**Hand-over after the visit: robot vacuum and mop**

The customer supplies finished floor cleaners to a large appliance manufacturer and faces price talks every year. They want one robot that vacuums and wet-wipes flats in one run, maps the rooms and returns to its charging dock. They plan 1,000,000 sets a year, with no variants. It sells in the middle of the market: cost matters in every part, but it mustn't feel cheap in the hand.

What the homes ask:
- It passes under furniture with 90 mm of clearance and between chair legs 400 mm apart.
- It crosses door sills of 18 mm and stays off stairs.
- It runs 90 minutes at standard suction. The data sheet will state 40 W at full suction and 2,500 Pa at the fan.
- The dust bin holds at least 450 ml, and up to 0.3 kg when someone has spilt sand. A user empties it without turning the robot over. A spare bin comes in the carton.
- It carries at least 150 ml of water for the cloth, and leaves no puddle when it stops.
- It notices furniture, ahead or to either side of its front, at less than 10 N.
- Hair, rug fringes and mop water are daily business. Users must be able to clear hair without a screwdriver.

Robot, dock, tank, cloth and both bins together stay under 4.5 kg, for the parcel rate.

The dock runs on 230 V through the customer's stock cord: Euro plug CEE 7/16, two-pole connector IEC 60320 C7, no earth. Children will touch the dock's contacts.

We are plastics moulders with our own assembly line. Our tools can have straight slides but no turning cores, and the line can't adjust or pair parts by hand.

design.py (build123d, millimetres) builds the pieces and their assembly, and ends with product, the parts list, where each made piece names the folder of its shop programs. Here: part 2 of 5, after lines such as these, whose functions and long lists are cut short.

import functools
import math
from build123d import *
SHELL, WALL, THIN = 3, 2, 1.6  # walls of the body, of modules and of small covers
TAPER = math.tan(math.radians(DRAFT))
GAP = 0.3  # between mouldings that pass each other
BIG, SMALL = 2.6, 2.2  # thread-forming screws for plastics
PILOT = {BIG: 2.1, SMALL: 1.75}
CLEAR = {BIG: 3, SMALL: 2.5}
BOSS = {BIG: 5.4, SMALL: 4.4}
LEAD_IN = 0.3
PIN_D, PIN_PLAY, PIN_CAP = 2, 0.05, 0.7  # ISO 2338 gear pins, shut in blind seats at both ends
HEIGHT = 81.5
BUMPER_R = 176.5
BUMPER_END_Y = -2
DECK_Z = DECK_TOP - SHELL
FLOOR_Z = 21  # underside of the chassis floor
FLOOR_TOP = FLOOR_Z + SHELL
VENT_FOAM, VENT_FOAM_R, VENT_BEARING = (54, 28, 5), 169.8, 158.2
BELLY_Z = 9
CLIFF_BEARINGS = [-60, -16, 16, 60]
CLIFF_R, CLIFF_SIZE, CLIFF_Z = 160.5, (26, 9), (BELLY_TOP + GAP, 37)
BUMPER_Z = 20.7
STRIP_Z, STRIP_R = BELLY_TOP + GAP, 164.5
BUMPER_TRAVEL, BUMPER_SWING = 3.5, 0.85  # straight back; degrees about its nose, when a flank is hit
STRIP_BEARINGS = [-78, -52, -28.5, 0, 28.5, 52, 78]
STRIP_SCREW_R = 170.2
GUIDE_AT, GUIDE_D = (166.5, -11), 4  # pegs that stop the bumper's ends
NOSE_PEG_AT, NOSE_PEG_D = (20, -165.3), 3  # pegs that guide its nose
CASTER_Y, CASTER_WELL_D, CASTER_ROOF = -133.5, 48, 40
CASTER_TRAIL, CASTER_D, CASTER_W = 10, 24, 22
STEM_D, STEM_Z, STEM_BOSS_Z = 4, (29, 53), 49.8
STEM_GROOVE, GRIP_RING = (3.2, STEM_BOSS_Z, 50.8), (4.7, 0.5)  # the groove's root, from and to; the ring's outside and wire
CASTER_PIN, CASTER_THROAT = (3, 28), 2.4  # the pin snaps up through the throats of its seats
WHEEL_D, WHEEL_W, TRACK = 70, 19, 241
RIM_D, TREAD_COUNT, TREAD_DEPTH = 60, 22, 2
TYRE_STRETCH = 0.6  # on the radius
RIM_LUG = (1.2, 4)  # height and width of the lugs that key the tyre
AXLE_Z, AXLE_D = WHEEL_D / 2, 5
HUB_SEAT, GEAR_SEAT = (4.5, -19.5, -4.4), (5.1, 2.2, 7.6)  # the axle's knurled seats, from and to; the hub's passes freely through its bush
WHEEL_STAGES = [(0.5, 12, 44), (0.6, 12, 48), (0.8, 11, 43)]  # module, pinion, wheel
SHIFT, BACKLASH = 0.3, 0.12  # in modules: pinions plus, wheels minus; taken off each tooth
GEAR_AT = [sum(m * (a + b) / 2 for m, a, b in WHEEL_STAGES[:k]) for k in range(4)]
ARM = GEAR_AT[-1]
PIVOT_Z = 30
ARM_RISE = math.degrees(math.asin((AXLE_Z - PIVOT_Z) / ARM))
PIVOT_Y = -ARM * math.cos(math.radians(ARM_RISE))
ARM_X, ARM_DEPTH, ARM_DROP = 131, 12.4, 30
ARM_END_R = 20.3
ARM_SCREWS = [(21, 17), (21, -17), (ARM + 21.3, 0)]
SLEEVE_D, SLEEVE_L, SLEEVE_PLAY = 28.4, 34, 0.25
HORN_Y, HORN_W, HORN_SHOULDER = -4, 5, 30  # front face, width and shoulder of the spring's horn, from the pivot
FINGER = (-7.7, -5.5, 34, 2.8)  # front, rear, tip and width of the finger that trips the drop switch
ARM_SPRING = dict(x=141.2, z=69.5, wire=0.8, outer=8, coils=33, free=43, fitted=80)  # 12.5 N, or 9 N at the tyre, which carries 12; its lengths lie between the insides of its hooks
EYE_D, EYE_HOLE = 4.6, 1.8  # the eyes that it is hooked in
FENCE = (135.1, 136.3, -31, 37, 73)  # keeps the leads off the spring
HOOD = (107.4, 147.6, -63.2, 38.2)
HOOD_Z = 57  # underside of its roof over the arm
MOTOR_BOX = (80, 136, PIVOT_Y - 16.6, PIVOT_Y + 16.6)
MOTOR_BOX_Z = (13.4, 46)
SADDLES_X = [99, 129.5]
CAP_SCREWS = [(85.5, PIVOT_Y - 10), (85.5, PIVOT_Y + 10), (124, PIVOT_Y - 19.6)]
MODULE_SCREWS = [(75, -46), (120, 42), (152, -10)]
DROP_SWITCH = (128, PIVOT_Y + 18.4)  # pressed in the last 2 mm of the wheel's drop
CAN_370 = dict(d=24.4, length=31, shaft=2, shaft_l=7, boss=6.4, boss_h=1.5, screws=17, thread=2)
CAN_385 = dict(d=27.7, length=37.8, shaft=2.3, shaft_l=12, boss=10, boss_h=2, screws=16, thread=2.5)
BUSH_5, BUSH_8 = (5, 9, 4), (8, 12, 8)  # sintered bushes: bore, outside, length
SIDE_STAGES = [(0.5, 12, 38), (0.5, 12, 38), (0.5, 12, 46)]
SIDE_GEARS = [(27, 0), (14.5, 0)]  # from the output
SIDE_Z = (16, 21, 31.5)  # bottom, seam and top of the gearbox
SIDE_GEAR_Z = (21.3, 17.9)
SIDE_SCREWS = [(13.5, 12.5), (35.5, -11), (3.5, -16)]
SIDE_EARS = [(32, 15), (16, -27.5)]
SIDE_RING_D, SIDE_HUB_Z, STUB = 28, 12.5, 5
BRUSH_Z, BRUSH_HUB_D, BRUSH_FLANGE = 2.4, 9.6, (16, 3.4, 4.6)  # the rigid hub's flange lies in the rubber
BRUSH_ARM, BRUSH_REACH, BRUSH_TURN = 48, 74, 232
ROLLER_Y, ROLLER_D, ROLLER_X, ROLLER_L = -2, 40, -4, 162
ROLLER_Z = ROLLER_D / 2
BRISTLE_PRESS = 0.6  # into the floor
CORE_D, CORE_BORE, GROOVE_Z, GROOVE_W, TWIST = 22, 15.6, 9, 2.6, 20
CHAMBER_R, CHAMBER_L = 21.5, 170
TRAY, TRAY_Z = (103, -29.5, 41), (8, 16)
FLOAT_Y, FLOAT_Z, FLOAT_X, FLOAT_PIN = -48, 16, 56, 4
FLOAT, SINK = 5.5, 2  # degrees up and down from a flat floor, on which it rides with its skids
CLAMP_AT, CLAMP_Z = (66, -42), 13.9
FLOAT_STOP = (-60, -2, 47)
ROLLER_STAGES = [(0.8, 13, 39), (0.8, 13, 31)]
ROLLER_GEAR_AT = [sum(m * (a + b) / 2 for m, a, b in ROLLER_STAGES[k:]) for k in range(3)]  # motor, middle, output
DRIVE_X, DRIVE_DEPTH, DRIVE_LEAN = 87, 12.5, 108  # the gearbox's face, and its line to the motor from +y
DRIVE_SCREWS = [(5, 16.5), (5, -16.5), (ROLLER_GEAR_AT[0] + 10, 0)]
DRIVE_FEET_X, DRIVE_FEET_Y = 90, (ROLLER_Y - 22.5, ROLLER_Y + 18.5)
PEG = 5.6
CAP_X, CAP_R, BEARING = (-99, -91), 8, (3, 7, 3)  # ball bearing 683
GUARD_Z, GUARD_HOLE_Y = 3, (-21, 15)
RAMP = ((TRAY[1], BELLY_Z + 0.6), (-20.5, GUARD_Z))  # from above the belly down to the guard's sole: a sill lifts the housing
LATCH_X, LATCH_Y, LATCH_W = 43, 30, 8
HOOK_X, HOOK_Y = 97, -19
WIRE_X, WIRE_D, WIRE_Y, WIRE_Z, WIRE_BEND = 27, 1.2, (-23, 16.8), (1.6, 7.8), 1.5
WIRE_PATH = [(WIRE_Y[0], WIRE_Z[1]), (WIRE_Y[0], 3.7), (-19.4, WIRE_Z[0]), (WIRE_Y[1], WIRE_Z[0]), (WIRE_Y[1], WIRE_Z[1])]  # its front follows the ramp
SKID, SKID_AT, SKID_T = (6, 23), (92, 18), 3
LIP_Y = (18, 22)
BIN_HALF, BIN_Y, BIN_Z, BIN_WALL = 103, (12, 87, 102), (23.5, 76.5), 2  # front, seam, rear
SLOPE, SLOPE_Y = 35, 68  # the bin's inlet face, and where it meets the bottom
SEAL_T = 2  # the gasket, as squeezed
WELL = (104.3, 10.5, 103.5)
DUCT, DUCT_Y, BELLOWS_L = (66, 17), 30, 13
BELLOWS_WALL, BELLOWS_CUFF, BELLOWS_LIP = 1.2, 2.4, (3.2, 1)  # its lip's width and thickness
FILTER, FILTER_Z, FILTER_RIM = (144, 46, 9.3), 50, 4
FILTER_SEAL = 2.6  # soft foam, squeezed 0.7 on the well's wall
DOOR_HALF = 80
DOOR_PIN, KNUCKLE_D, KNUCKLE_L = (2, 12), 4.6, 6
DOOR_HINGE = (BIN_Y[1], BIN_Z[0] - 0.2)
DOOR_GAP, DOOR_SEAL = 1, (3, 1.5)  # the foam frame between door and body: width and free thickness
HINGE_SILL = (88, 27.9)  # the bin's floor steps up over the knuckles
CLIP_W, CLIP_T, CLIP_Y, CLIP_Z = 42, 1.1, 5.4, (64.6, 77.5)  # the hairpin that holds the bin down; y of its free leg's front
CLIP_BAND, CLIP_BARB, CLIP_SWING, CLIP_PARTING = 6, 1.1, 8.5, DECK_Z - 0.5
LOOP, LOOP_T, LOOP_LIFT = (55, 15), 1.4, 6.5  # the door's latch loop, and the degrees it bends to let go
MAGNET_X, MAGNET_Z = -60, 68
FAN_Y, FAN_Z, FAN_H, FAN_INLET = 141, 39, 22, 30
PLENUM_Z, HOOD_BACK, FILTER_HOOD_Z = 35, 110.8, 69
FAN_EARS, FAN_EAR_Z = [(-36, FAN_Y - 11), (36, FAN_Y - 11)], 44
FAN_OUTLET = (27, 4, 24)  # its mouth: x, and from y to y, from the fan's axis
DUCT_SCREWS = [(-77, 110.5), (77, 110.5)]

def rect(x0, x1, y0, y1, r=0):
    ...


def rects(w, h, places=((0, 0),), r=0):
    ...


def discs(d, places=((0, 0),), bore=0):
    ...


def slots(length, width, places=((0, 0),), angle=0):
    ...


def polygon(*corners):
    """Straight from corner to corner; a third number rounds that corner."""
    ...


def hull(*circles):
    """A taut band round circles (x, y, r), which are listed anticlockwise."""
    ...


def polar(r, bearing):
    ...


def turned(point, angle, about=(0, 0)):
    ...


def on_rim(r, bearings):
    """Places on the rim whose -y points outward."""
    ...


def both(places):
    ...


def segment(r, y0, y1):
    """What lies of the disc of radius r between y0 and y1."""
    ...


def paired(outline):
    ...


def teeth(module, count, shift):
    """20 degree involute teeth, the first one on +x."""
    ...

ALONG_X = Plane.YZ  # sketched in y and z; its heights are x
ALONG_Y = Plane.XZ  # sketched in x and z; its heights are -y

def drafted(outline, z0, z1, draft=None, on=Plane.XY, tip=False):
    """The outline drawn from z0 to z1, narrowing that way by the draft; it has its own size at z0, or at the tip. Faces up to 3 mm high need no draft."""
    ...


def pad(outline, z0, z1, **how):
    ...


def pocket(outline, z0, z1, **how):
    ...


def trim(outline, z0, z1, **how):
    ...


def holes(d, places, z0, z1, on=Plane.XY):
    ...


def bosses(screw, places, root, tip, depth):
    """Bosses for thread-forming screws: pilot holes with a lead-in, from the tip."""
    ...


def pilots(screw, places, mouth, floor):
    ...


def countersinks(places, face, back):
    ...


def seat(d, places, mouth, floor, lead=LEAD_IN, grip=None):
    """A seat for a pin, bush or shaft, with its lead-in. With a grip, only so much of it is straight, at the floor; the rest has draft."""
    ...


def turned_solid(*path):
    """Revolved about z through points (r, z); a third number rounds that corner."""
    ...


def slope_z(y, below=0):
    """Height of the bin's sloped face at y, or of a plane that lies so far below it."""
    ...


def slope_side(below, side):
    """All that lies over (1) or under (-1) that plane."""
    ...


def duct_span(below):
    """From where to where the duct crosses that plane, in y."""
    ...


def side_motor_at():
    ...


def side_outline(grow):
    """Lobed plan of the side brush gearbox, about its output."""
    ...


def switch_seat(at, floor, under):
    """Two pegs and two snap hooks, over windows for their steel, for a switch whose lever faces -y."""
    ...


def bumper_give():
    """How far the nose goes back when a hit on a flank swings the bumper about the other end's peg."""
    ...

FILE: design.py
def make_bumper_strip():
    (x, y), (nose_x, nose_y), give = GUIDE_AT, NOSE_PEG_AT, bumper_give()
    hits = [Location(), Pos(0, BUMPER_TRAVEL), *[Location((0, nose_y + give), side * BUMPER_SWING) * Pos(0, -nose_y) for side in (1, -1)]]
    with BuildPart() as strip:
        add(turned_solid((x - 6, STRIP_Z), (BUMPER_R - 3.6, STRIP_Z), (BUMPER_R - 0.3, BUMPER_Z - 0.6), (BUMPER_R - 0.3, BUMPER_Z), (x - 6, BUMPER_Z)))  # its bevel rides up a 20 mm sill
        trim(rect(-200, 200, -200, BUMPER_END_Y), STRIP_Z, BUMPER_Z)
        pocket(segment(STRIP_R, -200, y - 11), STRIP_Z, BUMPER_Z)
        for place in on_rim(CLIFF_R, CLIFF_BEARINGS):  # clears the sensor wherever the bumper is hit
            swept = [(place.inverse() * hit.inverse() * place).position for hit in hits]
            across, out = [p.X for p in swept], min(p.Y for p in swept)
            pocket(place * rect(min(across) - CLIFF_SIZE[0] / 2 - 0.8, max(across) + CLIFF_SIZE[0] / 2 + 0.8, out - CLIFF_SIZE[1] / 2 - 0.8, 5, 1), STRIP_Z, BUMPER_Z)
        # its nose runs straight between two pegs; its ends have room to swing
        pocket(paired(rect(nose_x - NOSE_PEG_D / 2 - 0.15, nose_x + NOSE_PEG_D / 2 + 0.15, nose_y - NOSE_PEG_D / 2 - BUMPER_TRAVEL - GAP, nose_y + 10, NOSE_PEG_D / 2)), STRIP_Z, BUMPER_Z)
        pocket(paired(rect(x - GUIDE_D / 2 - give, x + GUIDE_D / 2 + give, y - GUIDE_D / 2 - 2 * give - 0.15, y + GUIDE_D / 2 + 0.05, GUIDE_D / 2)), STRIP_Z, BUMPER_Z)
        countersinks([polar(STRIP_SCREW_R, b) for b in STRIP_BEARINGS], STRIP_Z, BUMPER_Z)
    return strip.part


# ======== Gears


def gear_wheel(module, count, z0, z1, hub):
    """A moulded wheel: toothed rim, thin web and hub."""
    rim = module * (count - 2 * (1.25 + SHIFT)) - 3
    pad(teeth(module, count, -SHIFT), z0, z1, draft=0)
    if z1 - z0 > 2.6:
        pocket(discs(rim, bore=hub), z1, z0 + THIN, draft=2)


def gear_cluster(wheel, pinion, wheel_z, pinion_z):
    """A wheel and the next stage's pinion in one, running on a pin."""
    with BuildPart() as cluster:
        pad(teeth(pinion[0], pinion[1], SHIFT), *pinion_z, draft=0)
        near, far = sorted(wheel_z, key=lambda z: abs(z - sum(pinion_z) / 2))
        gear_wheel(wheel[0], wheel[2], near, far, PIN_D + 3)
        low, high = min(*wheel_z, *pinion_z), max(*wheel_z, *pinion_z)
        seat(PIN_D + 0.1, [(0, 0)], low, high, 0.2)
    return cluster.part


def pinion(stage, length, shaft):
    with BuildPart() as gear:
        pad(teeth(stage[0], stage[1], SHIFT), 0, length, draft=0)
        seat(shaft - 0.04, [(0, 0)], 0, length, 0.2)
    return gear.part


def make_motor_pinion():
    return pinion(WHEEL_STAGES[0], 4, CAN_370["shaft"])


def make_roller_pinion():
    return pinion(ROLLER_STAGES[0], 4.5, CAN_385["shaft"])


def make_first_gear():
    return gear_cluster(WHEEL_STAGES[0], WHEEL_STAGES[1], (2, 5), (5, 12))


def make_second_gear():
    return gear_cluster(WHEEL_STAGES[1], WHEEL_STAGES[2], (8, 12), (2, 8))


def make_axle_gear():
    with BuildPart() as gear:
        gear_wheel(WHEEL_STAGES[2][0], WHEEL_STAGES[2][2], 2, 7.5, AXLE_D + 5)
        pad(discs(AXLE_D + 3), 7.5, 7.8)
        seat(GEAR_SEAT[0] - 0.08, [(0, 0)], 2, 7.8)
    return gear.part


def make_side_gear():
    return gear_cluster(SIDE_STAGES[0], SIDE_STAGES[1], (3.9, 6.4), (0, 3.9))


def make_side_output():
    z = SIDE_GEAR_Z[1]
    with BuildPart() as gear:
        gear_wheel(SIDE_STAGES[2][0], SIDE_STAGES[2][2], z, z + 3.5, 6)
        pad(discs(4), z + 3.5, z + 8, draft=0)
        pad(discs(7.6), z, SIDE_HUB_Z, draft=0)
        pad(rects(STUB, STUB, r=0.6), SIDE_HUB_Z, SIDE_HUB_Z - 4.5)
        for on in (ALONG_X, ALONG_Y):  # the neck that the brush snaps round, whichever way it is put on
            pocket(paired(polygon((2, SIDE_HUB_Z), (2, SIDE_HUB_Z - 1.4), (2.6, SIDE_HUB_Z - 1.75), (2.6, SIDE_HUB_Z))), -3, 3, draft=0, on=on)
        pocket(discs(1.8), SIDE_HUB_Z - 4.5, z - 1.5)
        pocket(discs(1.9), z + 8, z)
    return gear.part


def make_roller_gear():
    return gear_cluster(ROLLER_STAGES[0], ROLLER_STAGES[1], (7.8, 11.8), (2.3, 7.8))


def make_roller_output():
    """Its tapered square peg lets the roller tilt in and out."""
    with BuildPart() as gear:
        gear_wheel(ROLLER_STAGES[1][0], ROLLER_STAGES[1][2], 2.3, 7.3, 6)
        pad(discs(BUSH_8[0] - 0.1), 2.3, -2.2, draft=0)
        pad(discs(BUSH_8[0] - 0.1), -2.2, -6.3)
        pad(rects(PEG, PEG, r=0.8), -6.3, -11.8, draft=5)
        pocket(discs(2.5), -11.8, 4.5)
    return gear.part


# ======== Wheel module. The arm is drawn along x from its pivot, with z outboard


def arm_outline(inset):
    y = CAN_370["screws"] / 2
    (bx, by), _, (tail, _) = ARM_SCREWS
    end = (ARM, 0, ARM_END_R)
    circles = [(0, 0, 5.9), (0, -y, 4.1), (bx, -by, 2.9), end, (tail, 0, 2.9), end, (bx, by, 2.9), (0, y, 4.1)]
    return hull(*[(cx, cy, r - inset) for cx, cy, r in circles])


@functools.cache
def make_left_gear_case():
    pins, axle, front = [(x, 0) for x in GEAR_AT[1:3]], [(ARM, 0)], HORN_Y
    hook = ARM_SPRING["z"] - PIVOT_Z
    upright = Rotation(0, 0, -ARM_RISE)
    with BuildPart() as case:
        pad(arm_outline(0), THIN, ARM_DEPTH)
        pad(arm_outline(0) + discs(SLEEVE_D), 0, THIN)
        # the horn: its tip carries the spring's eye and meets the stop, its finger trips the switch
        pad(upright * polygon((front, 8), (front + HORN_W + 5, 8), (front + HORN_W, 22), (front + HORN_W, HORN_SHOULDER), (front, HORN_SHOULDER)), 0, ARM_DEPTH)
        pocket(upright * rect(front + 1.5, front + HORN_W - 1.5, 17, HORN_SHOULDER - 2), ARM_DEPTH, 3)
        eye = (front + HORN_W - EYE_HOLE / 2, hook)
        tip = polygon((front + 1, HORN_SHOULDER - 1), (front + HORN_W, HORN_SHOULDER - 1), (front + HORN_W, hook - 1), (front + 2.2, hook - 1)) + discs(EYE_D, [eye])
        pad(upright * tip, ARM_DEPTH, ARM_DEPTH - 4.4)
        pocket(upright * discs(EYE_HOLE, [eye]), ARM_DEPTH, ARM_DEPTH - 4.4, draft=0)
        ahead, behind, reach, width = FINGER
        pad(upright * polygon((front + 1, 22), (front + 1, HORN_SHOULDER - 0.5), (behind, HORN_SHOULDER - 0.5), (behind, reach), (ahead, reach), (ahead, 27)), 0, width)
        pocket(arm_outline(1.7) - discs(5.4, ARM_SCREWS), ARM_DEPTH, THIN)
        pilots(SMALL, ARM_SCREWS, ARM_DEPTH, THIN)
        # the motor's sleeve is the arm's journal
        pad(discs(SLEEVE_D, bore=CAN_370["d"] + 0.5), 0, -SLEEVE_L)
        holes(CAN_370["boss"] + 0.1, [(0, 0)], 0, THIN)
        holes(CAN_370["thread"] + 0.2, [(0, s * CAN_370["screws"] / 2) for s in (1, -1)], 0, THIN)
        pad(discs(4.4, pins) + discs(BUSH_5[1] + 3.4, axle), THIN, 1.9)
        pad(discs(4.4, pins[1:]), 0, -PIN_CAP)  # the sleeve closes the other seat
        seat(PIN_D + PIN_PLAY, pins, 1.9, 0, 0.2)
        pad(discs(BUSH_5[1] + 3.4, axle), 0, -4)
        seat(BUSH_5[1] - 0.05, axle, 1.9, 1.9 - BUSH_5[2])
        holes(AXLE_D + 0.6, axle, 0, -4)
    return case.part


def make_gear_cover():
    pins, axle, top = [(x, 0) for x in GEAR_AT[1:3]], [(ARM, 0)], ARM_DEPTH + THIN
    with BuildPart() as cover:
        pad(arm_outline(0.1), ARM_DEPTH, top)
        pad(discs(7) + discs(4.4, pins), top, top + 0.6)  # thrust pad, and floors of the pins' seats
        pad(discs(4.4, pins), ARM_DEPTH, ARM_DEPTH - 0.2)
        pad(discs(BUSH_5[1] + 3.4, axle), ARM_DEPTH, 8)
        pad(discs(2 * ARM_END_R - 3.7, axle, 2 * ARM_END_R - 6.1) & rect(ARM, ARM + 14, -30, 30), ARM_DEPTH, ARM_DEPTH - 1.5)  # pilot in the case
        seat(BUSH_5[1] - 0.05, axle, 8, 8 + BUSH_5[2])
        holes(AXLE_D + 0.6, axle, 8, top)
        seat(PIN_D + PIN_PLAY, pins, ARM_DEPTH - 0.2, top + 0.05, 0.2)
        countersinks(ARM_SCREWS, top, ARM_DEPTH)
    return cover.part


def mirrored(piece, plane):
    with BuildPart() as other:
        add(mirror(piece, plane, mode=Mode.PRIVATE))
    return other.part


def make_right_gear_case():
    return mirrored(make_left_gear_case(), Plane.XZ)


def sleeve_bore(x):
    return SLEEVE_D + SLEEVE_PLAY - 2 * (ARM_X - x) * TAPER


def hood_outline(inset):
    x0, x1, y0, y1 = HOOD
    step, front = MOTOR_BOX[1], MOTOR_BOX[2]
    return polygon((x0 + inset, front + inset), (step - inset, front + inset, 2), (step - inset, y0 + inset), (x1 - inset, y0 + inset, 2), (x1 - inset, y1 - inset, 2), (x0 + inset, y1 - inset, 2))


def wheel_arch(inset):
    r = HOOD[3] - inset
    return drafted(rect(HOOD[0] + inset, ARM_X + 2.2 - inset, -r, r, 2), FLOOR_Z, DECK_Z) & drafted(discs(2 * r, [(0, AXLE_Z)]), 100, 140, draft=0, on=ALONG_X)


@functools.cache
def make_left_wheel_housing():
    x0, _, y0, y1 = MOTOR_BOX
    roof, spring_x = HOOD_Z + THIN, ARM_SPRING["x"]
    post_y = PIVOT_Y + HORN_Y + HORN_W + ARM_SPRING["fitted"]
    drop = math.radians(ARM_DROP)
    stop_y = PIVOT_Y + (roof - PIVOT_Z) * math.tan(drop) + (HORN_Y + HORN_W) / math.cos(drop)
    with BuildPart() as housing:
        pad(hood_outline(0), FLOOR_Z, roof)
        add(wheel_arch(0))
        pad(rect(x0, HOOD[0] + 3, y0, y1, 2), PIVOT_Z, MOTOR_BOX_Z[1] + THIN)
        pocket(hood_outline(THIN), FLOOR_Z, HOOD_Z)
        add(wheel_arch(THIN), mode=Mode.SUBTRACT)
        pocket(rect(x0 + THIN, HOOD[0] + 4, y0 + THIN, y1 - THIN), PIVOT_Z, MOTOR_BOX_Z[1])
        pocket(rect(x0 - 1, ARM_X + 3, y0 - 1, y1 + GAP), FLOOR_Z, PIVOT_Z)  # the cap's place
        # upper halves of the arm's bearings
        for x, top in zip(SADDLES_X, (MOTOR_BOX_Z[1], HOOD_Z)):
            pad(rects(1.9, y1 - y0 - 1.2, [(x, PIVOT_Y)]), top, PIVOT_Z, tip=True)
            holes(sleeve_bore(x), [(PIVOT_Y, PIVOT_Z)], x - 2, x + 2, on=ALONG_X)
        bosses(SMALL, CAP_SCREWS[:2], MOTOR_BOX_Z[1], PIVOT_Z, 7)
        x, y = CAP_SCREWS[2]
        pad(discs(BOSS[SMALL], [(x, y)]) + rect(x - 1, x + 1, y, y0 + 1), PIVOT_Z, PIVOT_Z + 7)
        pilots(SMALL, [(x, y)], PIVOT_Z, PIVOT_Z + 7)
        pocket(rect(x0 + 9, x0 + 16, PIVOT_Y - 4, PIVOT_Y + 4, 2), MOTOR_BOX_Z[1], MOTOR_BOX_Z[1] + THIN)  # the motor's lead
        # stops of the arm: a pad under the roof, and the end of the horn's slot
        pad(rects(8, 3, [(ARM_X + 7, 0)]), HOOD_Z, AXLE_Z + ARM_END_R)
        inner, outer, ahead = ARM_X - 0.5, ARM_X + ARM_DEPTH + 0.6, PIVOT_Y + HORN_Y - 0.6
        slot = rect(inner, outer, ahead, stop_y - 3.8) + rect(outer - 5.7, outer, ahead, stop_y) + rect(inner, ARM_X + FINGER[3] + 0.6, PIVOT_Y + FINGER[0] - GAP, ahead + 1)
        pocket(slot, HOOD_Z, DECK_Z, draft=0)
        # the spring's other eye lies flat on a hollow post, over a window for its steel
        z, eye = ARM_SPRING["z"], [(spring_x, post_y + EYE_HOLE / 2)]
        pad(rect(spring_x - 4.2, spring_x + 4.2, post_y, post_y + 7), roof, z + 1, tip=True)
        pocket(rect(spring_x - 2.6, spring_x + 2.6, post_y - 2.4, post_y + 5), HOOD_Z, z - 1, tip=True)
        pad(discs(EYE_D, eye), z + 1, z - 1)
        holes(EYE_HOLE, eye, z + 1, z - 1)
        pad(rect(*FENCE[:4]), roof, FENCE[4], tip=True)
        switch_seat(DROP_SWITCH, roof, HOOD_Z)
        # ears under the chassis floor
        (rx, ry), (ox, oy) = MODULE_SCREWS[1:]
        pad(rect(rx - 4, rx + 4, HOOD[3] - THIN, ry + 2.7, 1) + rect(HOOD[1] - THIN, ox + 3.5, oy - 4, oy + 4, 1), FLOOR_Z, FLOOR_Z - WALL)
        holes(CLEAR[BIG], MODULE_SCREWS[1:], FLOOR_Z, FLOOR_Z - WALL)
    return housing.part


def make_right_wheel_housing():
    return mirrored(make_left_wheel_housing(), Plane.YZ)


@functools.cache
def make_left_pivot_cap():
    x0, _, y0, y1 = MOTOR_BOX
    x1, bottom = SADDLES_X[1] + 1.2, MOTOR_BOX_Z[0]
    trough = lambda inset: drafted(polygon((y0 + inset, PIVOT_Z), (y0 + 0.3 + inset, bottom + inset, 5 - inset), (y1 - 0.3 - inset, bottom + inset, 15 - inset), (y1 - inset, PIVOT_Z)), x0 - 1, x1 + 1, draft=0, on=ALONG_X)
    with BuildPart() as cap:
        add(trough(0) & drafted(rect(x0, x1, y0 - 1, y1 + 1), PIVOT_Z, bottom))
        room = rect(x0 + THIN, x1 - 2.4, y0 - 1, y1 + 1) - rects(1.9, 40, [(SADDLES_X[0], PIVOT_Y)]) - discs(8.4, CAP_SCREWS[:2])
        add((trough(THIN) & drafted(room, PIVOT_Z, bottom)).solids(), mode=Mode.SUBTRACT)
        for x in SADDLES_X:
            holes(sleeve_bore(x), [(PIVOT_Y, PIVOT_Z)], x - 2, x + 2, on=ALONG_X)
        x, y = CAP_SCREWS[2]
        pad(rect(x - 3, x + 3, y - 3, y0 + 1, 1.5), PIVOT_Z, PIVOT_Z - WALL)
        pocket(discs(5.6, CAP_SCREWS[:2]), bottom, PIVOT_Z - WALL)
        holes(CLEAR[SMALL], CAP_SCREWS, PIVOT_Z, PIVOT_Z - WALL)
        x, y = MODULE_SCREWS[0]
        pad(rect(x - 3.5, x0 + 1, y - 4, y + 3.5, 1), FLOOR_Z, FLOOR_Z - WALL)
        holes(CLEAR[BIG], [(x, y)], FLOOR_Z, FLOOR_Z - WALL)
    return cap.part


def make_right_pivot_cap():
    return mirrored(make_left_pivot_cap(), Plane.YZ)


def rim_lugs(side):
    """One row, under every second block of the tread. The two rows end at the middle, and so hold the tyre both ways along the axle."""
    return rects(2 * RIM_LUG[0], RIM_LUG[1], PolarLocations(RIM_D / 2, TREAD_COUNT // 2, 180 / TREAD_COUNT * (side > 0)).locations)


def make_wheel_hub():
    half, web = WHEEL_W / 2, ARM_X + HUB_SEAT[2] - TRACK / 2 - WALL
    with BuildPart() as hub:
        for side in (1, -1):
            pad(discs(RIM_D), 0, side * half)
            pad(rim_lugs(side), 0, side * half)
        pocket(discs(RIM_D - 4), -half, web, draft=1.2)
        pocket(discs(RIM_D - 4.2), half, web + WALL)
        pad(discs(16.4, bore=13.4), web + WALL, half)  # dust lip round the axle's boss
        pad(discs(AXLE_D + 5.2), web, 1 - half, draft=1.2)
        pad(rects(RIM_D / 2 - 5, 1.4, PolarLocations(RIM_D / 4 + 1.2, 6).locations), web, 2 - half)
        for mouth, grip in ((web + WALL, 2.5), (1 - half, 3.5)):
            seat(HUB_SEAT[0] - 0.08, [(0, 0)], mouth, 0.5, grip=grip)
    return hub.part


def make_tyre():
    half, r, bore = WHEEL_W / 2, WHEEL_D / 2, RIM_D / 2 - TYRE_STRETCH
    edge = bore - half * TAPER
    with BuildPart() as tyre:
        add(turned_solid((edge, -half), (r, -half, 1.5), (r, half, 1.5), (edge, half), (bore, 0)))
        for side, start in ((1, 0), (-1, 180 / TREAD_COUNT)):  # two staggered rows of blocks
            pocket(rects(2 * TREAD_DEPTH, 4.2, PolarLocations(r, TREAD_COUNT, start).locations), side * half, 0, draft=0)
            pocket(rim_lugs(side), side * half, 0, draft=0)
    return tyre.part


def shaft(d, z0, z1, lead=LEAD_IN):
    return turned_solid((0, z0), (d / 2 - lead, z0), (d / 2, z0 + lead), (d / 2, z1 - lead), (d / 2 - lead, z1), (0, z1))


def axle_profile(journal):
    (hub, tip, shoulder), (gear, low, high), end = HUB_SEAT, GEAR_SEAT, ARM_DEPTH + 1.4
    steps = [(journal / 2, low), (gear / 2, low), (gear / 2, high), (journal / 2, high)] * (journal != gear)
    return [(0, tip), (hub / 2 - LEAD_IN, tip), (hub / 2, tip + LEAD_IN), (hub / 2, shoulder), (journal / 2 - 0.1, shoulder), (journal / 2, shoulder + 0.2), *steps,
            (journal / 2, end - LEAD_IN), (journal / 2 - LEAD_IN, end), (0, end)]


def make_axle():
    """Knurled under the hub and the gear; its two journals are hardened and ground."""
    with BuildPart() as axle:
        add(turned_solid(*axle_profile(AXLE_D)))
    return axle.part


# ======== Caster, drawn about its stem with the roller toward +y


def caster_pin_seat():
    """Open downward: the roller is prised out through the throat, to be cleaned."""
    throat = [(CASTER_THROAT / 2, 0), (CASTER_THROAT / 2, -1.3), (CASTER_PIN[0] / 2 + 0.6, -3.4), (CASTER_PIN[0] / 2 + 0.6, -6)]
    return Pos(CASTER_TRAIL, CASTER_D / 2) * (discs(CASTER_PIN[0] - 0.05) + polygon(*throat, *[(-y, z) for y, z in throat[::-1]]))


def make_caster_cup():
    r, rim, roof = CASTER_WELL_D / 2 - 1, CASTER_ROOF - 9, CASTER_D + 1
    dome = lambda inset: turned_solid((0, 6.5 + inset), (r - 0.4 - inset, 6.5 + inset, 16 - inset), (r - inset, rim), (0, rim))
    bay = lambda grow: rects(CASTER_W + 1.2 + 2 * grow, CASTER_D + 3.2 + 2 * grow, [(0, CASTER_TRAIL + 0.6)], 3 + grow)
    with BuildPart() as cup:
        add(dome(0))
        add(dome(THIN) - drafted(bay(THIN), 6, roof + THIN), mode=Mode.SUBTRACT)
        pad(rects(2.6, 8, both([(CASTER_W / 2 + 1.7, CASTER_TRAIL)]), 1), CASTER_D / 2 + 6, CASTER_D / 2 - 3.2)  # cheeks
        pocket(bay(0), 6, roof)
        pad(discs(STEM_D + 4.4), roof + THIN, CASTER_ROOF - 0.1)
        seat(STEM_D - 0.08, [(0, 0)], CASTER_ROOF - 0.1, STEM_Z[0] - 0.5, grip=6.5)
        pocket(caster_pin_seat(), -r, r, draft=0, on=ALONG_X)
    return cup.part


def make_caster_roller():
    half, r = CASTER_W / 2, CASTER_D / 2
    with BuildPart() as roller:
        with BuildSketch(Plane.XZ):
            with BuildLine():
                ThreePointArc((r - 3, -half), (r, 0), (r - 3, half))
                Polyline((r - 3, half), (0, half), (0, -half), (r - 3, -half))
            make_face()
        revolve(axis=Axis.Z)
        for side in (1, -1):
            pocket(discs(2 * r - 8.6, bore=CASTER_PIN[0] + 3.4), side * half, side)
            seat(CASTER_PIN[0] + 0.2, [(0, 0)], side * half, 0, grip=2)
    return roller.part


def stem_profile(grooved):
    (low, high), (root, start, end), r = STEM_Z, STEM_GROOVE, STEM_D / 2
    groove = [(r, start), (root / 2, start), (root / 2, end), (r, end)] * grooved
    return [(0, low), (r - LEAD_IN, low), (r, low + 0.5), *groove, (r, high - 1), (r - 0.6, high), (0, high)]


def make_caster_stem():
    """Knurled in the cup. Its grip ring springs out over the chassis' boss, so that the caster pulls out from below."""
    with BuildPart() as stem:
        add(turned_solid(*stem_profile(True)))
    return stem.part


def make_grip_ring():
    outside, wire = GRIP_RING
    with BuildPart() as ring:
        Torus((outside - wire) / 2, wire / 2, major_angle=280)
    return ring.part


# ======== Side brush, drawn about its output


def side_shell(grow):
    return side_outline(grow) + discs(5 + 2 * grow, SIDE_SCREWS)


def side_room():
    return side_outline(-THIN) - discs(4.6, SIDE_SCREWS)


def make_side_gear_pan():
    bottom, seam, _ = SIDE_Z
    floor = bottom + 1.5
    with BuildPart() as pan:
        pad(side_shell(0), seam, bottom)
        for x, y in SIDE_EARS:
            pad(hull((x, y, 3.5), (24, -5, 5)), seam, seam - WALL)
        pocket(side_room(), seam, floor)
        pad(discs(SIDE_RING_D, bore=SIDE_RING_D - 2.6), bottom, SIDE_HUB_Z)  # guard ring
        pad(discs(11), floor + 0.2, SIDE_HUB_Z + 0.4)
        seat(7.8, [(0, 0)], floor + 0.2, SIDE_HUB_Z + 0.4, grip=1.5)
        for at, z in zip(SIDE_GEARS, SIDE_GEAR_Z):
            pad(discs(4.4, [at]), floor, z - 0.1)
            pad(discs(4.4, [at]), bottom, bottom - PIN_CAP)
            seat(PIN_D + PIN_PLAY, [at], z - 0.1, bottom, 0.2)
        countersinks(SIDE_SCREWS, bottom, seam)
        holes(CLEAR[BIG], SIDE_EARS, seam, bottom)
    return pan.part


def make_side_gear_case():
    _, seam, top = SIDE_Z
    under, motor = top - THIN, side_motor_at()
    with BuildPart() as case:
        pad(side_shell(0), seam, top)
        pocket(side_room(), seam, under)
        pilots(SMALL, SIDE_SCREWS, seam, under)
        pad(discs(7), under, SIDE_GEAR_Z[1] + 3.6)
        seat(4.15, [(0, 0)], SIDE_GEAR_Z[1] + 3.6, under, grip=0)
        for at, z in zip(SIDE_GEARS, SIDE_GEAR_Z):
            pad(discs(4.2, [at]), under, z + 6.6)
            seat(PIN_D + PIN_PLAY, [at], z + 6.6, under + 0.2, 0.2)
        holes(CAN_370["boss"] + 0.1, [motor], under, top)
        holes(CAN_370["thread"] + 0.2, [(motor[0] + s * CAN_370["screws"] / 2, motor[1]) for s in (1, -1)], under, top)
    return case.part


def make_bristle_tuft():
    """Nylon bristles, fanned flat toward the floor."""
    with BuildPart() as tuft:
        for x, z, w, h in ((BRUSH_ARM - 7, 4.4, 2, 1.6), (BRUSH_ARM, 4.1, 2, 1.6), (BRUSH_ARM + 13, 1.9, 4, 1.3), (BRUSH_REACH, 0.55, 6, 1)):
            with BuildSketch(Plane.YZ.offset(x)):
                with Locations((0, z)):
                    RectangleRounded(w, h, 0.4)
        loft(ruled=True)
    return tuft.part


def brush_tufts():
    return [Rotation(0, 0, 120 * k) * make_bristle_tuft() for k in range(3)]


def make_brush_hub():
    """Two sprung fingers snap it onto the square; the rubber flows through the notches of its flange."""
    (d, low, high), top = BRUSH_FLANGE, SIDE_HUB_Z
    with BuildPart() as hub:
        pad(discs(d) - discs(3, PolarLocations(d / 2, 6, 30).locations), high, low)
        pad(discs(BRUSH_HUB_D), high, SIDE_HUB_Z)
        pad(discs(BRUSH_HUB_D), low, BRUSH_Z)
        pocket(rects(STUB + 0.05, STUB + 0.05, r=0.6), top, top - 4.5)
        pocket(rects(5.4, 3.6), BRUSH_Z, top)  # lets the steel in under the barbs
        pocket(paired(rect(2.2, 5, -2.1, 2.1) - rect(2, 3.6, -1.5, 1.5)), top, high + 1.5)  # frees the fingers
        pad(paired(polygon((2.15, top - 0.9), (2.15, top - 1.44), (2.8, top - 1.82), (2.8, top - 0.1))), -1.4, 1.4, draft=0, on=ALONG_Y)
    return hub.part

def make_side_brush():
    low, top, floor, bore = BRUSH_Z, SIDE_HUB_Z, BRUSH_FLANGE[2] + 1, BRUSH_HUB_D / 2 - 0.5
    with BuildPart() as brush:
        add(turned_solid((bore, low), (12, low, 3.6), (12, low + 3.8), (11.9, top - 0.6), (10.2, top - 0.6), (10, floor, 1.5), (bore, floor)))
        for k in range(3):
            pad(Rotation(0, 0, 120 * k) * polygon((8, -3.2), (BRUSH_ARM, -2.1), (BRUSH_ARM, 2.1), (8, 3.2)) - discs(21), low + 3.8, low)
            pad(Rotation(0, 0, 120 * k) * rect(8.4, 11.5, -3, 3), low + 3, low)
        add([*brush_tufts(), make_brush_hub()], mode=Mode.SUBTRACT)
    return brush.part


# ======== Main roller and its floating housing


def chamber(grow, x0, x1, r=CHAMBER_R):
    """An arch over the roller, open below."""
    r, low = r + grow, TRAY_Z[0]
    arch = discs(2 * r, [(ROLLER_Y, ROLLER_Z)]) & rect(-50, 50, ROLLER_Z + 0.3, 60)
    foot = polygon((ROLLER_Y - r - 0.15, low), (ROLLER_Y + r + 0.15, low), *[(ROLLER_Y + s * math.sqrt(r * r - 0.09), ROLLER_Z + 0.3) for s in (1, -1)])
    return drafted(arch + foot, x0 - 1, x1 + 1, draft=0, on=ALONG_X) & drafted(rect(x0, x1, -50, 50), low, 60)


def chamber_ends():
    return ROLLER_X - CHAMBER_L / 2, ROLLER_X + CHAMBER_L / 2


def throat(grow):
    """The duct from the chamber up to the bellows."""
    below = SEAL_T + WALL + BELLOWS_L
    (front, rear), top = duct_span(below), TRAY_Z[1] + 30
    side = polygon((front - grow, 24), (CHAMBER_R - 4, 11.5 - 1.6 * grow), (rear + grow - 0.2, slope_z(rear, below) - 2 - 0.4 * grow), (rear + grow, top), (front - grow + (0.3 if grow else -0.3), top))
    plan = rects(DUCT[0] + 2 * grow, 100)
    return drafted(side, -50, 50, draft=0, on=ALONG_X) & (drafted(plan, TRAY_Z[0], top) if grow else drafted(plan, top, TRAY_Z[0]))


def ramp(inset):
    """What lies under the ramp at the front of housing and guard, or under a plane so far behind it."""
    (y0, z0), (y1, z1) = RAMP
    slope = (z0 - z1) / (y1 - y0)
    z = lambda y: z0 - (y - y0) * slope + inset * math.hypot(1, slope)
    return drafted(polygon((y0 - 2, z(y0 - 2)), (y1 + 6, z(y1 + 6)), (y0 - 2, z(y1 + 6))), -TRAY[0] - 1, TRAY[0] + 1, draft=0, on=ALONG_X)


def latch_places():
    """Latches and hooks of the guard; +x of each place points outward."""
    return [Location((ROLLER_X + s * LATCH_X, LATCH_Y), 90 - 90 * s) for s in (1, -1)], [Location((s * HOOK_X, HOOK_Y), 90 - 90 * s) for s in (1, -1)]


def make_roller_housing():
    (half, front, rear), (low, high), (x0, x1) = TRAY, TRAY_Z, chamber_ends()
    flange = low + WALL
    latches, hooks = latch_places()
    with BuildPart() as housing:
        # tray, open at the gearbox's end
        pad(rect(-half, half, front, rear, 2), high, low)
        pocket(rect(THIN - half, half - THIN, front + THIN, rear - THIN, 1) + rect(x1, half + 1, front + THIN, 21), high, flange)
        pocket(rect(x1 + WALL, half + 1, ROLLER_Y - 13, ROLLER_Y + 13), low, flange)
        # chamber, the hood of the bearing cap, and the throat
        add([chamber(WALL, x0 - WALL, x1 + WALL), chamber(WALL, CAP_X[0] - 3, x0, CAP_R + 0.2), throat(WALL) - slope_side(SEAL_T + WALL + BELLOWS_L, 1)])
        add([chamber(0, x0, x1), chamber(0, CAP_X[0] - 0.6, x0 + 2, CAP_R + 0.2), chamber(0, x1 - 2, x1 + 4, BUSH_8[1] / 2 + 2), throat(0)], mode=Mode.SUBTRACT)
        pocket(rect(-DUCT[0] / 2 - 2.5, DUCT[0] / 2 + 2.5, ROLLER_Y + CHAMBER_R + WALL - 0.1, duct_span(SEAL_T + WALL + BELLOWS_L)[1] + 2.6), low, low + 6.5)
        # arms and pins of the pivot; the stops
        pad(paired(rect(FLOAT_X - 2, FLOAT_X + 2, FLOAT_Y, front + 1)), FLOAT_Z, FLOAT_Z - 3)
        for side in (1, -1):
            pad(discs(FLOAT_PIN + 2, [(FLOAT_Y, FLOAT_Z)]), side * (FLOAT_X - 2), side * (FLOAT_X + 2), draft=0, on=ALONG_X)
            pad(discs(FLOAT_PIN, [(FLOAT_Y, FLOAT_Z)]), side * FLOAT_X, side * (FLOAT_X + 6.6), draft=0, on=ALONG_X)
        sole = BELLY_Z + SHELL + (rear + 3.8 - FLOAT_Y) * math.tan(math.radians(SINK))
        pad(rects(WALL, 4.4, both([(x, rear - 2.4) for x in (84, 98)])), flange, sole + 4)
        pad(rects(WALL, 5, both([(x, rear + 1.3) for x in (84, 98)])), high, sole)
        pad(rects(WALL, 5, both([(x, rear + 1.3) for x in (84, 98)])), high, sole + 3.7)
        pad(rects(3, 4, [FLOAT_STOP[:2]]), ROLLER_Z + CHAMBER_R + 0.5, FLOAT_STOP[2], tip=True)
        # slots of the guard's latches and hooks, screws of the gearbox
        pocket(rects(7, LATCH_W + 1, [p * Pos(2.85, 0) for p in latches]) + rects(2.8, 7, [p * Pos(-0.25, 0) for p in hooks]), low, flange)
        countersinks([(DRIVE_FEET_X, y) for y in DRIVE_FEET_Y], low, flange)
        add(ramp(0), mode=Mode.SUBTRACT)
    return housing.part


def make_pivot_clamp():
    """Drawn from its screw toward the fork that it closes."""
    with BuildPart() as clamp:
        pad(hull((0, 0, 3.4), (math.dist(CLAMP_AT, (FLOAT_X + 4.3, FLOAT_Y)), 0, 2.2)), 0, -THIN)
        countersinks([(0, 0)], -THIN, 0)
    return clamp.part


def drive_at(x, y=0):
    return turned((x, y), DRIVE_LEAN)


def drive_outline(inset):
    motor, middle, _ = ROLLER_GEAR_AT
    return hull(*[(*drive_at(x), r - inset) for x, r in ((0, 15.2), (middle, 18.5), (motor, 13.5), (middle, 18.5))])


def make_roller_gear_case():
    """Drawn about the roller's axis, in y and z of the robot."""
    screws, motor, middle = [drive_at(*p) for p in DRIVE_SCREWS], ROLLER_GEAR_AT[0], [drive_at(ROLLER_GEAR_AT[1])]
    sole, feet = TRAY_Z[0] + WALL - ROLLER_Z, [y - ROLLER_Y for y in DRIVE_FEET_Y]
    with BuildPart() as case:
        pad(drive_outline(0) + discs(5.4, screws), 0, DRIVE_DEPTH)
        pad(rect(feet[0], feet[1], sole, sole + 9), 0, WALL)
        pad(rects(BOSS[SMALL], 8, [(y, sole + 4) for y in feet]), 0, 6, draft=0)
        pocket(drive_outline(1.7) - discs(4.8, screws), DRIVE_DEPTH, WALL)
        pilots(SMALL, screws, DRIVE_DEPTH, WALL)
        holes(PILOT[SMALL], [(y, DRIVE_FEET_X - DRIVE_X) for y in feet], -sole, -sole - 6.8, on=ALONG_Y)
        pad(discs(BUSH_8[1] + 3.5), 0, WALL - BUSH_8[2])
        seat(BUSH_8[1] - 0.05, [(0, 0)], WALL, WALL - BUSH_8[2])
        pad(discs(5, middle), 0, -1.5)
        seat(PIN_D + PIN_PLAY, middle, WALL, -PIN_CAP, 0.2)
        holes(CAN_385["boss"] + 0.1, [drive_at(motor)], 0, WALL)
        holes(CAN_385["thread"] + 0.3, [drive_at(motor, s * CAN_385["screws"] / 2) for s in (1, -1)], 0, WALL)
    return case.part


def make_roller_gear_cover():
    screws, middle, top = [drive_at(*p) for p in DRIVE_SCREWS], [drive_at(ROLLER_GEAR_AT[1])], DRIVE_DEPTH + THIN
    with BuildPart() as cover:
        pad(drive_outline(0.1) + discs(5.4, screws), DRIVE_DEPTH, top)
        pad(discs(2), DRIVE_DEPTH, 7.5, tip=True)  # holds the output in its bush
        pad(discs(4.4, middle), DRIVE_DEPTH, DRIVE_DEPTH - 0.5)
        seat(PIN_D + PIN_PLAY, middle, DRIVE_DEPTH - 0.5, top - PIN_CAP, 0.2)
        countersinks(screws, top, DRIVE_DEPTH)
    return cover.part


def row_foot(grow):
    """The V that a row of bristles or a blade follows, seen from above."""
    half, w, off = ROLLER_L / 2, GROOVE_W / 2 + grow, CORE_D / 2 * math.sin(math.radians(TWIST))
    return polygon((-half, -off - w), (0, off - w), (half, -off - w), (half, w - off), (0, off + w), (-half, w - off))


def row_lean(x):
    return TWIST * (1 - 4 * abs(x) / ROLLER_L)


def make_roller_core():
    """Drawn along x."""
    half = ROLLER_L / 2
    with BuildPart() as core:
        pad(discs(CORE_D), -half, half, draft=0, on=ALONG_X)
        for side in (1, -1):
            pocket(discs(CORE_BORE), side * half, side, on=ALONG_X)
            pocket(rects(3, 3, [turned((CORE_BORE / 2, 0), 45)]), side * half, side * (half - 3), on=ALONG_X)  # keyway of the end plugs
        for k in range(4):
            pocket(row_foot(0.05), CORE_D / 2 + 1, GROOVE_Z, on=Plane.XY.rotated((90 * k, 0, 0)))
    return core.part


def blade_section(x, z0, z1, left, right):
    """A section of the blade, which leans with the V."""
    off, lean = CORE_D / 2 * math.sin(math.radians(TWIST)) * row_lean(x) / TWIST, math.tan(math.radians(row_lean(x)))
    return Plane.YZ.offset(x) * polygon(*[(off + (z - CORE_D / 2) * lean + y, z) for y, z in ((left, z0), (right, z0), (right, z1), (left, z1))])


def make_roller_blade():
    half = ROLLER_L / 2
    with BuildPart() as blade:
        pad(row_foot(0), GROOVE_Z, CORE_D / 2 + 0.3)
        loft([blade_section(x, CORE_D / 2, ROLLER_D / 2 - 1.8, -0.6, 0.6) for x in (-half, 0, half)], ruled=True)
        pocket(rects(3, 30, both([(WIRE_X, 0)])), ROLLER_D / 2, CORE_D / 2 + 3.5, draft=0)  # passes the guard's wires
    return blade.part


def make_bristle_row():
    places = [x for x in range(2 - ROLLER_L // 2 + 1, ROLLER_L // 2, 4) if abs(abs(x) - WIRE_X) > 2.5]
    with BuildPart() as row:
        pad(row_foot(0), GROOVE_Z, CORE_D / 2 + 0.3)
        with Locations(*[Location((x, 0, 0), (-row_lean(x), 0, 0)) * Pos(0, 0, CORE_D / 2 + 0.1) for x in places]):
            Cone(1, 1.8, (ROLLER_D - CORE_D) / 2 - 0.2 + BRISTLE_PRESS, align=(Align.CENTER, Align.CENTER, Align.MIN))
    return row.part


def roller_plug():
    """Flange, spigot and key of both end plugs; the core ends at z = 0."""
    pad(discs(CORE_D + 2), 0, THIN)
    pad(discs(CORE_BORE + 0.08), 0, -10)
    pad(rects(2.8, 2.8, [turned((CORE_BORE / 2, 0), 45)]), 0, -2.8)


def make_drive_plug():
    with BuildPart() as plug:
        roller_plug()
        pad(discs(12), THIN, 3.3)
        pocket(rects(PEG + 0.1, PEG + 0.1, r=0.6), 3.3, -3)
        pocket(discs(CORE_BORE - 3.4), -10, -4.6)
    return plug.part


def make_idle_plug():
    with BuildPart() as plug:
        roller_plug()
        pad(discs(7), THIN, 5.4)
        pad(discs(4.6), 5.4, 8.5, draft=0)
        pocket(discs(CORE_BORE - 3.4, bore=6.6), -10, 0)
        seat(2.95, [(0, 0)], 8.5, 5, 0.1)
        seat(2.95, [(0, 0)], -10, 5, grip=3)
    return plug.part


def make_bearing_cap():
    """Drawn about the roller's axis, with z outward; its foot stands on the guard."""
    length, foot = CAP_X[1] - CAP_X[0], GUARD_Z + THIN - ROLLER_Z
    with BuildPart() as cap:
        pad(discs(2 * CAP_R) + rect(-CAP_R + 0.2, CAP_R - 0.2, foot, 0), 0, length)
        pocket(rect(1.8 - CAP_R, CAP_R - 1.8, foot + THIN, -6) + (discs(2 * CAP_R - 3, bore=10) & rect(-9, 9, -4, 9)), length, THIN)
        seat(6.96, [(0, 0)], 0, 5.5, grip=BEARING[2])
        holes(5, [(0, 0)], 5.5, length - 1.2)
    return cap.part


def make_roller_guard():
    (half, front, rear), (x0, x1) = TRAY, chamber_ends()
    top, floor = TRAY_Z[0], GUARD_Z + THIN
    latches, hooks = latch_places()
    wires = [(ROLLER_X + s * WIRE_X, y) for s in (1, -1) for y in WIRE_Y]
    barb = TRAY_Z[0] + WALL + 0.05
    with BuildPart() as guard:
        pad(rect(-half, half, front, rear, 4), top, GUARD_Z, draft=12)
        add(drafted(rect(THIN - half, half - THIN, front + THIN, rear - THIN, 2.4), top, floor, draft=12) - ramp(THIN), mode=Mode.SUBTRACT)
        pad(rect(x0 - THIN, x1 + THIN, ROLLER_Y - CHAMBER_R - THIN, ROLLER_Y + CHAMBER_R + THIN) - rect(x0, x1, ROLLER_Y - CHAMBER_R, ROLLER_Y + CHAMBER_R) - rect(x0 - 3, x0 + 1, ROLLER_Y - CAP_R - 1, ROLLER_Y + CAP_R + 1), floor, top)
        pocket(rect(x1 + 4, half - THIN, ROLLER_Y - 10, ROLLER_Y + 10), top, floor)  # clears the gearbox
        pad(rects(3.6, 3.6, wires, 1), floor, top)
        pocket(rect(x0 + 1, x1 - 1, *GUARD_HOLE_Y), GUARD_Z, top - 2)
        holes(WIRE_D + 0.06, wires, GUARD_Z, top)
        # two hairpin latches, pinched together to free the guard, and two ramped hooks in front that it is then levered off
        pocket(rects(15, LATCH_W + 2, [p * Pos(8.7, 0) for p in latches]) + rects(1.4, 7, [p * Pos(1.7, 0) for p in hooks]), GUARD_Z, top - 1.5, draft=0)
        hairpin = polygon((-0.1, GUARD_Z), (1.2, GUARD_Z), (1.4, 20.8, 1.2), (4.6, 20.8, 1.2), (4.9, GUARD_Z + 0.4), (6.1, GUARD_Z + 0.4), (6.2, barb), (6.95, barb), (6.95, barb + 0.5), (6.1, barb + 2.5), (5.9, 22, 2.2), (0.1, 22, 2.2))
        hook = polygon((-0.45, GUARD_Z), (1, GUARD_Z), (1.08, barb), (1.6, barb + 0.5), (1.6, barb + 0.8), (0.9, barb + 2.4), (-0.3, barb + 2.4))
        for profile, width, places in ((hairpin, LATCH_W, latches), (hook, 6, hooks)):
            arm = drafted(profile, -width, width, draft=0, on=ALONG_Y) & drafted(rects(30, width), GUARD_Z, 23)
            add([place * arm for place in places])
        add(ramp(0), mode=Mode.SUBTRACT)
    return guard.part


def make_guard_wire():
    with BuildPart() as wire:
        with BuildLine() as path:
            FilletPolyline(*[(0, y, z) for y, z in WIRE_PATH], radius=WIRE_BEND)
        with BuildSketch(Plane((0, *WIRE_PATH[0]))):
            Circle(WIRE_D / 2)
        sweep(path=path.wire())
    return wire.part


def cut_sheet(outline, thickness):
    with BuildPart() as sheet:
        extrude(outline, thickness)
    return sheet.part


def make_guard_lip():
    return cut_sheet(rects(CHAMBER_L, LIP_Y[1] - LIP_Y[0], r=1), 2)


def make_guard_skid():
    return cut_sheet(rects(*SKID, r=1), SKID_T)


def make_bellows():
    """Drawn along the duct from the roller housing's throat.
    Its cuff is bonded over the throat, its neck is buttoned into the chassis, and the deep, soft fold between them lets the housing float."""
    t, (lip, lip_t), top = BELLOWS_WALL, BELLOWS_LIP, BELLOWS_L + WALL
    lean, stretch = math.tan(math.radians(SLOPE)), 1 / math.cos(math.radians(SLOPE))
    ring = lambda z, out, y=0: Plane.XY.offset(z) * rects(DUCT[0] + 2 * out, DUCT[1] + 2 * out, [(0, y)], 1 + out)
    # cuff and neck stand upright in the robot, like the throat and the opening
    cuff = lambda z, out: Plane.XY.offset(z) * rects(DUCT[0] + 2 * out, DUCT[1] + 2 * out * stretch, [(0, -z * lean)], max(out - WALL, 0) or None)
    neck = lambda z, out: ring(z, out, (top - WALL / 2 - z) * lean)
    swell = [(0, 0, 2), (1, 0, 2), (1.5, 0, t), (BELLOWS_L / 2, 4.5, 4.5 + t), (BELLOWS_L - 1.5, 0, t)]
    with BuildPart() as bellows:
        loft([cuff(z, WALL + t) for z in (-BELLOWS_CUFF / stretch, 1)])
        loft([cuff(z, WALL) for z in (-BELLOWS_CUFF / stretch, 0)], mode=Mode.SUBTRACT)
        loft([*[ring(z, outer) for z, _, outer in swell], neck(BELLOWS_L - 1, t), neck(top, t)], ruled=True)
        for z in (BELLOWS_L - 1, top - lip_t):
            loft([neck(z, lip), neck(z + lip_t, lip)])
        loft([*[ring(z, inner) for z, inner, _ in swell], neck(BELLOWS_L - 1, 0), neck(top, 0)], ruled=True, mode=Mode.SUBTRACT)
    return bellows.part


# ======== Dust bin, drawn as it sits in its well


def bin_outline(inset):
    return rect(inset - BIN_HALF, BIN_HALF - inset, BIN_Z[0] + inset, BIN_Z[1] - inset, max(4 - inset, 1))


def bin_room(inset):
    """Inside a wall of that thickness, which steps up over the knuckles."""
    x, z, more = *HINGE_SILL, inset - BIN_WALL
    return bin_outline(inset) - paired(rect(x - more, BIN_HALF, BIN_Z[0], z + more))


def knuckles(x0, x1, d, mode):
    for side in (1, -1):
        add(drafted(discs(d, [DOOR_HINGE]), side * x0, side * x1, draft=0, on=ALONG_X), mode=mode)


def make_bin_body():
    (front, seam, _), top = BIN_Y, BIN_Z[1]
    inlet = [slope_z(y, -BIN_WALL / 2) for y in duct_span(-BIN_WALL / 2)]
    with BuildPart() as body:
        add(drafted(bin_outline(0), -seam, -front, on=ALONG_Y) - slope_side(0, -1))
        add(drafted(bin_room(BIN_WALL), -seam, -front - BIN_WALL, on=ALONG_Y) - slope_side(-BIN_WALL, -1), mode=Mode.SUBTRACT)
        pocket(rect(-DUCT[0] / 2, DUCT[0] / 2, *inlet, 3), -seam, -front - BIN_WALL - 1, draft=0, on=ALONG_Y)
        catch = seam - LOOP[1] + 3.1
        pad(polygon((catch, top - 1), (catch, top + 1.15), (catch + 0.5, top + 1.15), (catch + 3, top - 0.2), (catch + 3, top - 1)), -10, 10, draft=0, on=ALONG_X)  # catch of the door's loop
        pad(discs(8.6, [(MAGNET_X, MAGNET_Z + 1)]), -front - BIN_WALL, -front - BIN_WALL - 2.4, on=ALONG_Y)
        holes(6.1, [(MAGNET_X, MAGNET_Z + 1)], -front, -front - 3, on=ALONG_Y)
        knuckles(BIN_HALF - 2 * KNUCKLE_L - 0.6, BIN_HALF - KNUCKLE_L, KNUCKLE_D + 0.5, Mode.SUBTRACT)
        knuckles(BIN_HALF - KNUCKLE_L, BIN_HALF, KNUCKLE_D, Mode.ADD)
        knuckles(BIN_HALF - KNUCKLE_L, BIN_HALF, DOOR_PIN[0] - 0.01, Mode.SUBTRACT)
    return body.part


def make_bin_door():
    (_, seam, rear), top = BIN_Y, BIN_Z[1]
    floor, face = rear - FILTER[2], seam + DOOR_GAP
    plan = lambda inset: drafted(polygon((-BIN_HALF - 1, seam), (BIN_HALF + 1, seam), (BIN_HALF + 1, seam + 4 - inset * 1.1), (DOOR_HALF - inset / 5, rear - inset), (inset / 5 - DOOR_HALF, rear - inset), (-BIN_HALF - 1, seam + 4 - inset * 1.1)), 0, HEIGHT, draft=0)
    with BuildPart() as door:
        add(drafted(bin_outline(0), -face, -rear, on=ALONG_Y) & plan(0))
        room = drafted(bin_room(DOOR_SEAL[0] + 0.5), -face, -rear, on=ALONG_Y) & plan(BIN_WALL)
        add(room - drafted(rects(FILTER[0] + 5, 80, [(0, FILTER_Z)]), -rear, 1.5 - floor, on=ALONG_Y), mode=Mode.SUBTRACT)
        pocket(rects(*FILTER[:2], [(0, FILTER_Z)], 1), -rear, -floor, on=ALONG_Y)
        pitch = (FILTER[0] - 2 * FILTER_RIM + WALL) / 6
        pocket(rects(pitch - WALL, FILTER[1] - 2 * FILTER_RIM, [((k - 2.5) * pitch, FILTER_Z) for k in range(6)], 1), -floor, 1.5 - floor, on=ALONG_Y)
        # the latch loop lies over the body's top
        w, reach = LOOP[0] / 2, seam - LOOP[1]
        strap = [drafted(rect(-w, w, top + 0.15, top + 0.15 + LOOP_T), -seam, -end, on=ALONG_Y) for end in (reach, seam + 6)]
        window = drafted(rect(4 - w, w - 4, top - 1, top + 3), -seam - 6, -reach - 3, on=ALONG_Y)
        add((strap[0] + strap[1] - window) & drafted(rect(-w - 0.1, w + 0.1, reach, seam + 7, 2), top, top + 2))
        pad(paired(rect(w - 3.8, w - 0.2, seam, seam + 3)), top - 0.45, top + 0.4)  # they stop the door on its seal
        knuckles(BIN_HALF - KNUCKLE_L - GAP, BIN_HALF, KNUCKLE_D + 0.5, Mode.SUBTRACT)
        knuckles(BIN_HALF - 2 * KNUCKLE_L - GAP, BIN_HALF - KNUCKLE_L - GAP, KNUCKLE_D, Mode.ADD)
        pad(paired(rect(BIN_HALF - 2 * KNUCKLE_L - GAP, BIN_HALF - KNUCKLE_L - GAP, BIN_Z[0], DOOR_HINGE[1] + KNUCKLE_D / 2 + 0.1)), -seam, -face, on=ALONG_Y)
        knuckles(BIN_HALF - 2 * KNUCKLE_L - GAP, BIN_HALF - KNUCKLE_L, DOOR_PIN[0] + 0.2, Mode.SUBTRACT)
    return door.part


def make_door_seal():
    width, thickness = DOOR_SEAL
    return cut_sheet(bin_room(0.5) - bin_room(0.5 + width), thickness)


def make_bin_clip():
    """A hairpin, bonded on the bin's front. Its free leg is pinched toward the bin, and the bin lifted by its lip."""
    (low, high), t, front, back = CLIP_Z, CLIP_T, CLIP_Y, BIN_Y[0]
    r, half, top = (back - front) / 2, CLIP_W / 2, BIN_Z[1] - 1
    hairpin = polygon((front, high), (front + 0.15, low, r - 0.3), (back - 0.15, low, r - 0.3), (back, CLIP_PARTING), (back, top),
                      (back - t, top), (back - t - 0.15, low + t, r - t - 0.3), (front + t + 0.2, low + t, r - t - 0.3), (front + t, high))
    # the barb's top stands square to the line from the bend, so that a pull on the bin doesn't open it
    barb = polygon((front + 0.5, DECK_Z + 0.3), (front - CLIP_BARB, CLIP_PARTING), (front - CLIP_BARB, DECK_Z - 1), (front + 0.5, DECK_Z - 4.4))
    with BuildPart() as clip:
        pad(hairpin, -half, half, draft=0, on=ALONG_X)
        pocket(rect(CLIP_BAND - half, half - CLIP_BAND, front - 1, back - t - 0.4), low, DECK_Z - 1)  # the slot leaves two bands to bend
        for side in (1, -1):
            pad(barb, side * (half - CLIP_BAND + 0.5), side * half, draft=0, on=ALONG_X)
        pad(rect(CLIP_BAND + 1 - half, half - CLIP_BAND - 1, front - 2.5, front + 0.5, 0.5), high, high - 1.4)
        add(drafted(rects(CLIP_W, 40), CLIP_PARTING, low) + drafted(rects(CLIP_W, 40), CLIP_PARTING, high), mode=Mode.INTERSECT)
    return clip.part


def make_bin_gasket():
    return cut_sheet(rects(DUCT[0] + 11, DUCT[1] + 10, r=7) - rects(DUCT[0] + 1, DUCT[1] + 1, r=3), SEAL_T + 1)


def filter_rim(grow):
    return rects(FILTER[0] + grow, FILTER[1] + grow, r=1) - rects(FILTER[0] - 2 * FILTER_RIM, FILTER[1] - 2 * FILTER_RIM)


def make_filter_frame():
    """A foam rim, drawn free: its seat squeezes it by a quarter; z points out of the door."""
    return cut_sheet(filter_rim(2.7), FILTER[2])


def make_filter_seal():
    return cut_sheet(filter_rim(0), FILTER_SEAL)


def make_filter_paper():
    half, folds = FILTER[0] / 2 - FILTER_RIM, 64
    crests = [(-half + 2 * half * k / folds, 1.5 + (FILTER[2] - 3.5) * (k % 2)) for k in range(folds + 1)]
    with BuildPart() as paper:
        pad(polygon(*crests, *[(x, z + 1) for x, z in crests[::-1]]), FILTER_RIM - FILTER[1] / 2, FILTER[1] / 2 - FILTER_RIM, draft=0, on=ALONG_Y)
        pad(rects(2 * half, FILTER[1] - 2 * FILTER_RIM), FILTER[2] - 1.3, FILTER[2] - 0.8)  # fleece over the crests
    return paper.part


# ======== Fan and its duct


def make_fan_duct():
    half, front, roof = FILTER[0] / 2, WELL[2] + 1.95, PLENUM_Z + WALL
    plenum = lambda i: polygon((i - half, front - 3), (half - i, front - 3), (half - i, HOOD_BACK - i / 3), (44 - i, FAN_Y - 9 - i / 2), (17 - i / 2, FAN_Y + 21 - i), (i / 2 - 17, FAN_Y + 21 - i), (i - 44, FAN_Y - 9 - i / 2), (i - half, HOOD_BACK - i / 3))
    hood = lambda i: rect(i - half, half - i, front - 3, HOOD_BACK + 0.8 - i)
    with BuildPart() as duct:
        pad(plenum(0), FLOOR_TOP, roof)
        pad(hood(0), FLOOR_TOP, FILTER_HOOD_Z + WALL)
        pocket(plenum(THIN), FLOOR_TOP, PLENUM_Z)
        pocket(hood(THIN), FLOOR_TOP, FILTER_HOOD_Z)
        trim(rect(-100, 100, front + 0.05, 200), DECK_Z, FLOOR_TOP)
        # this tongue closes the top of the well's notch, for the filter's rim to press on
        pad(rect(FILTER_RIM - half, half - FILTER_RIM, WELL[2] + 0.5, front + 1), FILTER_HOOD_Z, DECK_Z)
        holes(FAN_INLET, [(0, FAN_Y)], PLENUM_Z, roof)
        bosses(BIG, FAN_EARS, roof, FAN_EAR_Z, 8)
        x, y = DUCT_SCREWS[1]
        pad(paired(rect(half - 1, x + 3.5, y - 3, y + 3, 1)), FLOOR_TOP + 6, FLOOR_TOP + 8)
        holes(CLEAR[BIG], DUCT_SCREWS, FLOOR_TOP + 6, FLOOR_TOP + 8)
    return duct.part


def make_fan_scroll():
    mouth, y0, y1 = FAN_OUTLET
    scroll = lambda i: discs(57 - 2 * i, [(-1.5, -0.5)]) + rect(-1.5, mouth + i, y0 + i, y1 - i)
    ears = [(x, y - FAN_Y) for x, y in FAN_EARS]
    with BuildPart() as fan:
        pad(scroll(0), 0, FAN_H, draft=0)
        pad(slots(84, 10, [(0, ears[0][1])]), FAN_EAR_Z + 2 - FAN_Z, FAN_EAR_Z + 4 - FAN_Z)
        pad(discs(38), FAN_H, FAN_H + 11, draft=3)  # motor and driver
        pocket(scroll(1.5), 1.5, FAN_H - 1.5, draft=0)
        holes(FAN_INLET, [(0, 0)], 0, 1.5)
        holes(3.1, [(0, 0)], FAN_H - 1.5, FAN_H + 9)
        holes(6, ears, 0, FAN_H)
    return fan.part


def make_fan_impeller():
    with BuildPart() as impeller:
        pad(discs(47), FAN_H - 4, FAN_H - 2.5)
        pad(discs(47, bore=FAN_INLET), 2.5, 3.5)
        pad(rects(12, 0.9, [p * Rotation(0, 0, 50) for p in PolarLocations(18.3, 9).locations]), 3.5, FAN_H - 4, draft=0)
        pad(discs(3), FAN_H - 8, FAN_H + 8.5, draft=0)
    return impeller.part


def make_fan_mount():
    with BuildPart() as mount:
        add(turned_solid((1.4, 0), (4.2, 0), (4.2, 2), (3, 2), (3, 4), (4.2, 4), (4.2, 6), (1.4, 6)))
    return mount.part


def make_fan_seal():
    return cut_sheet(discs(FAN_INLET + 10, bore=FAN_INLET), 3)


def make_exhaust_foam():
    # Open-cell, stuck over the vents. It follows the skirt's curve and is drawn flat
    return cut_sheet(rects(*VENT_FOAM[:2], r=1), VENT_FOAM[2])
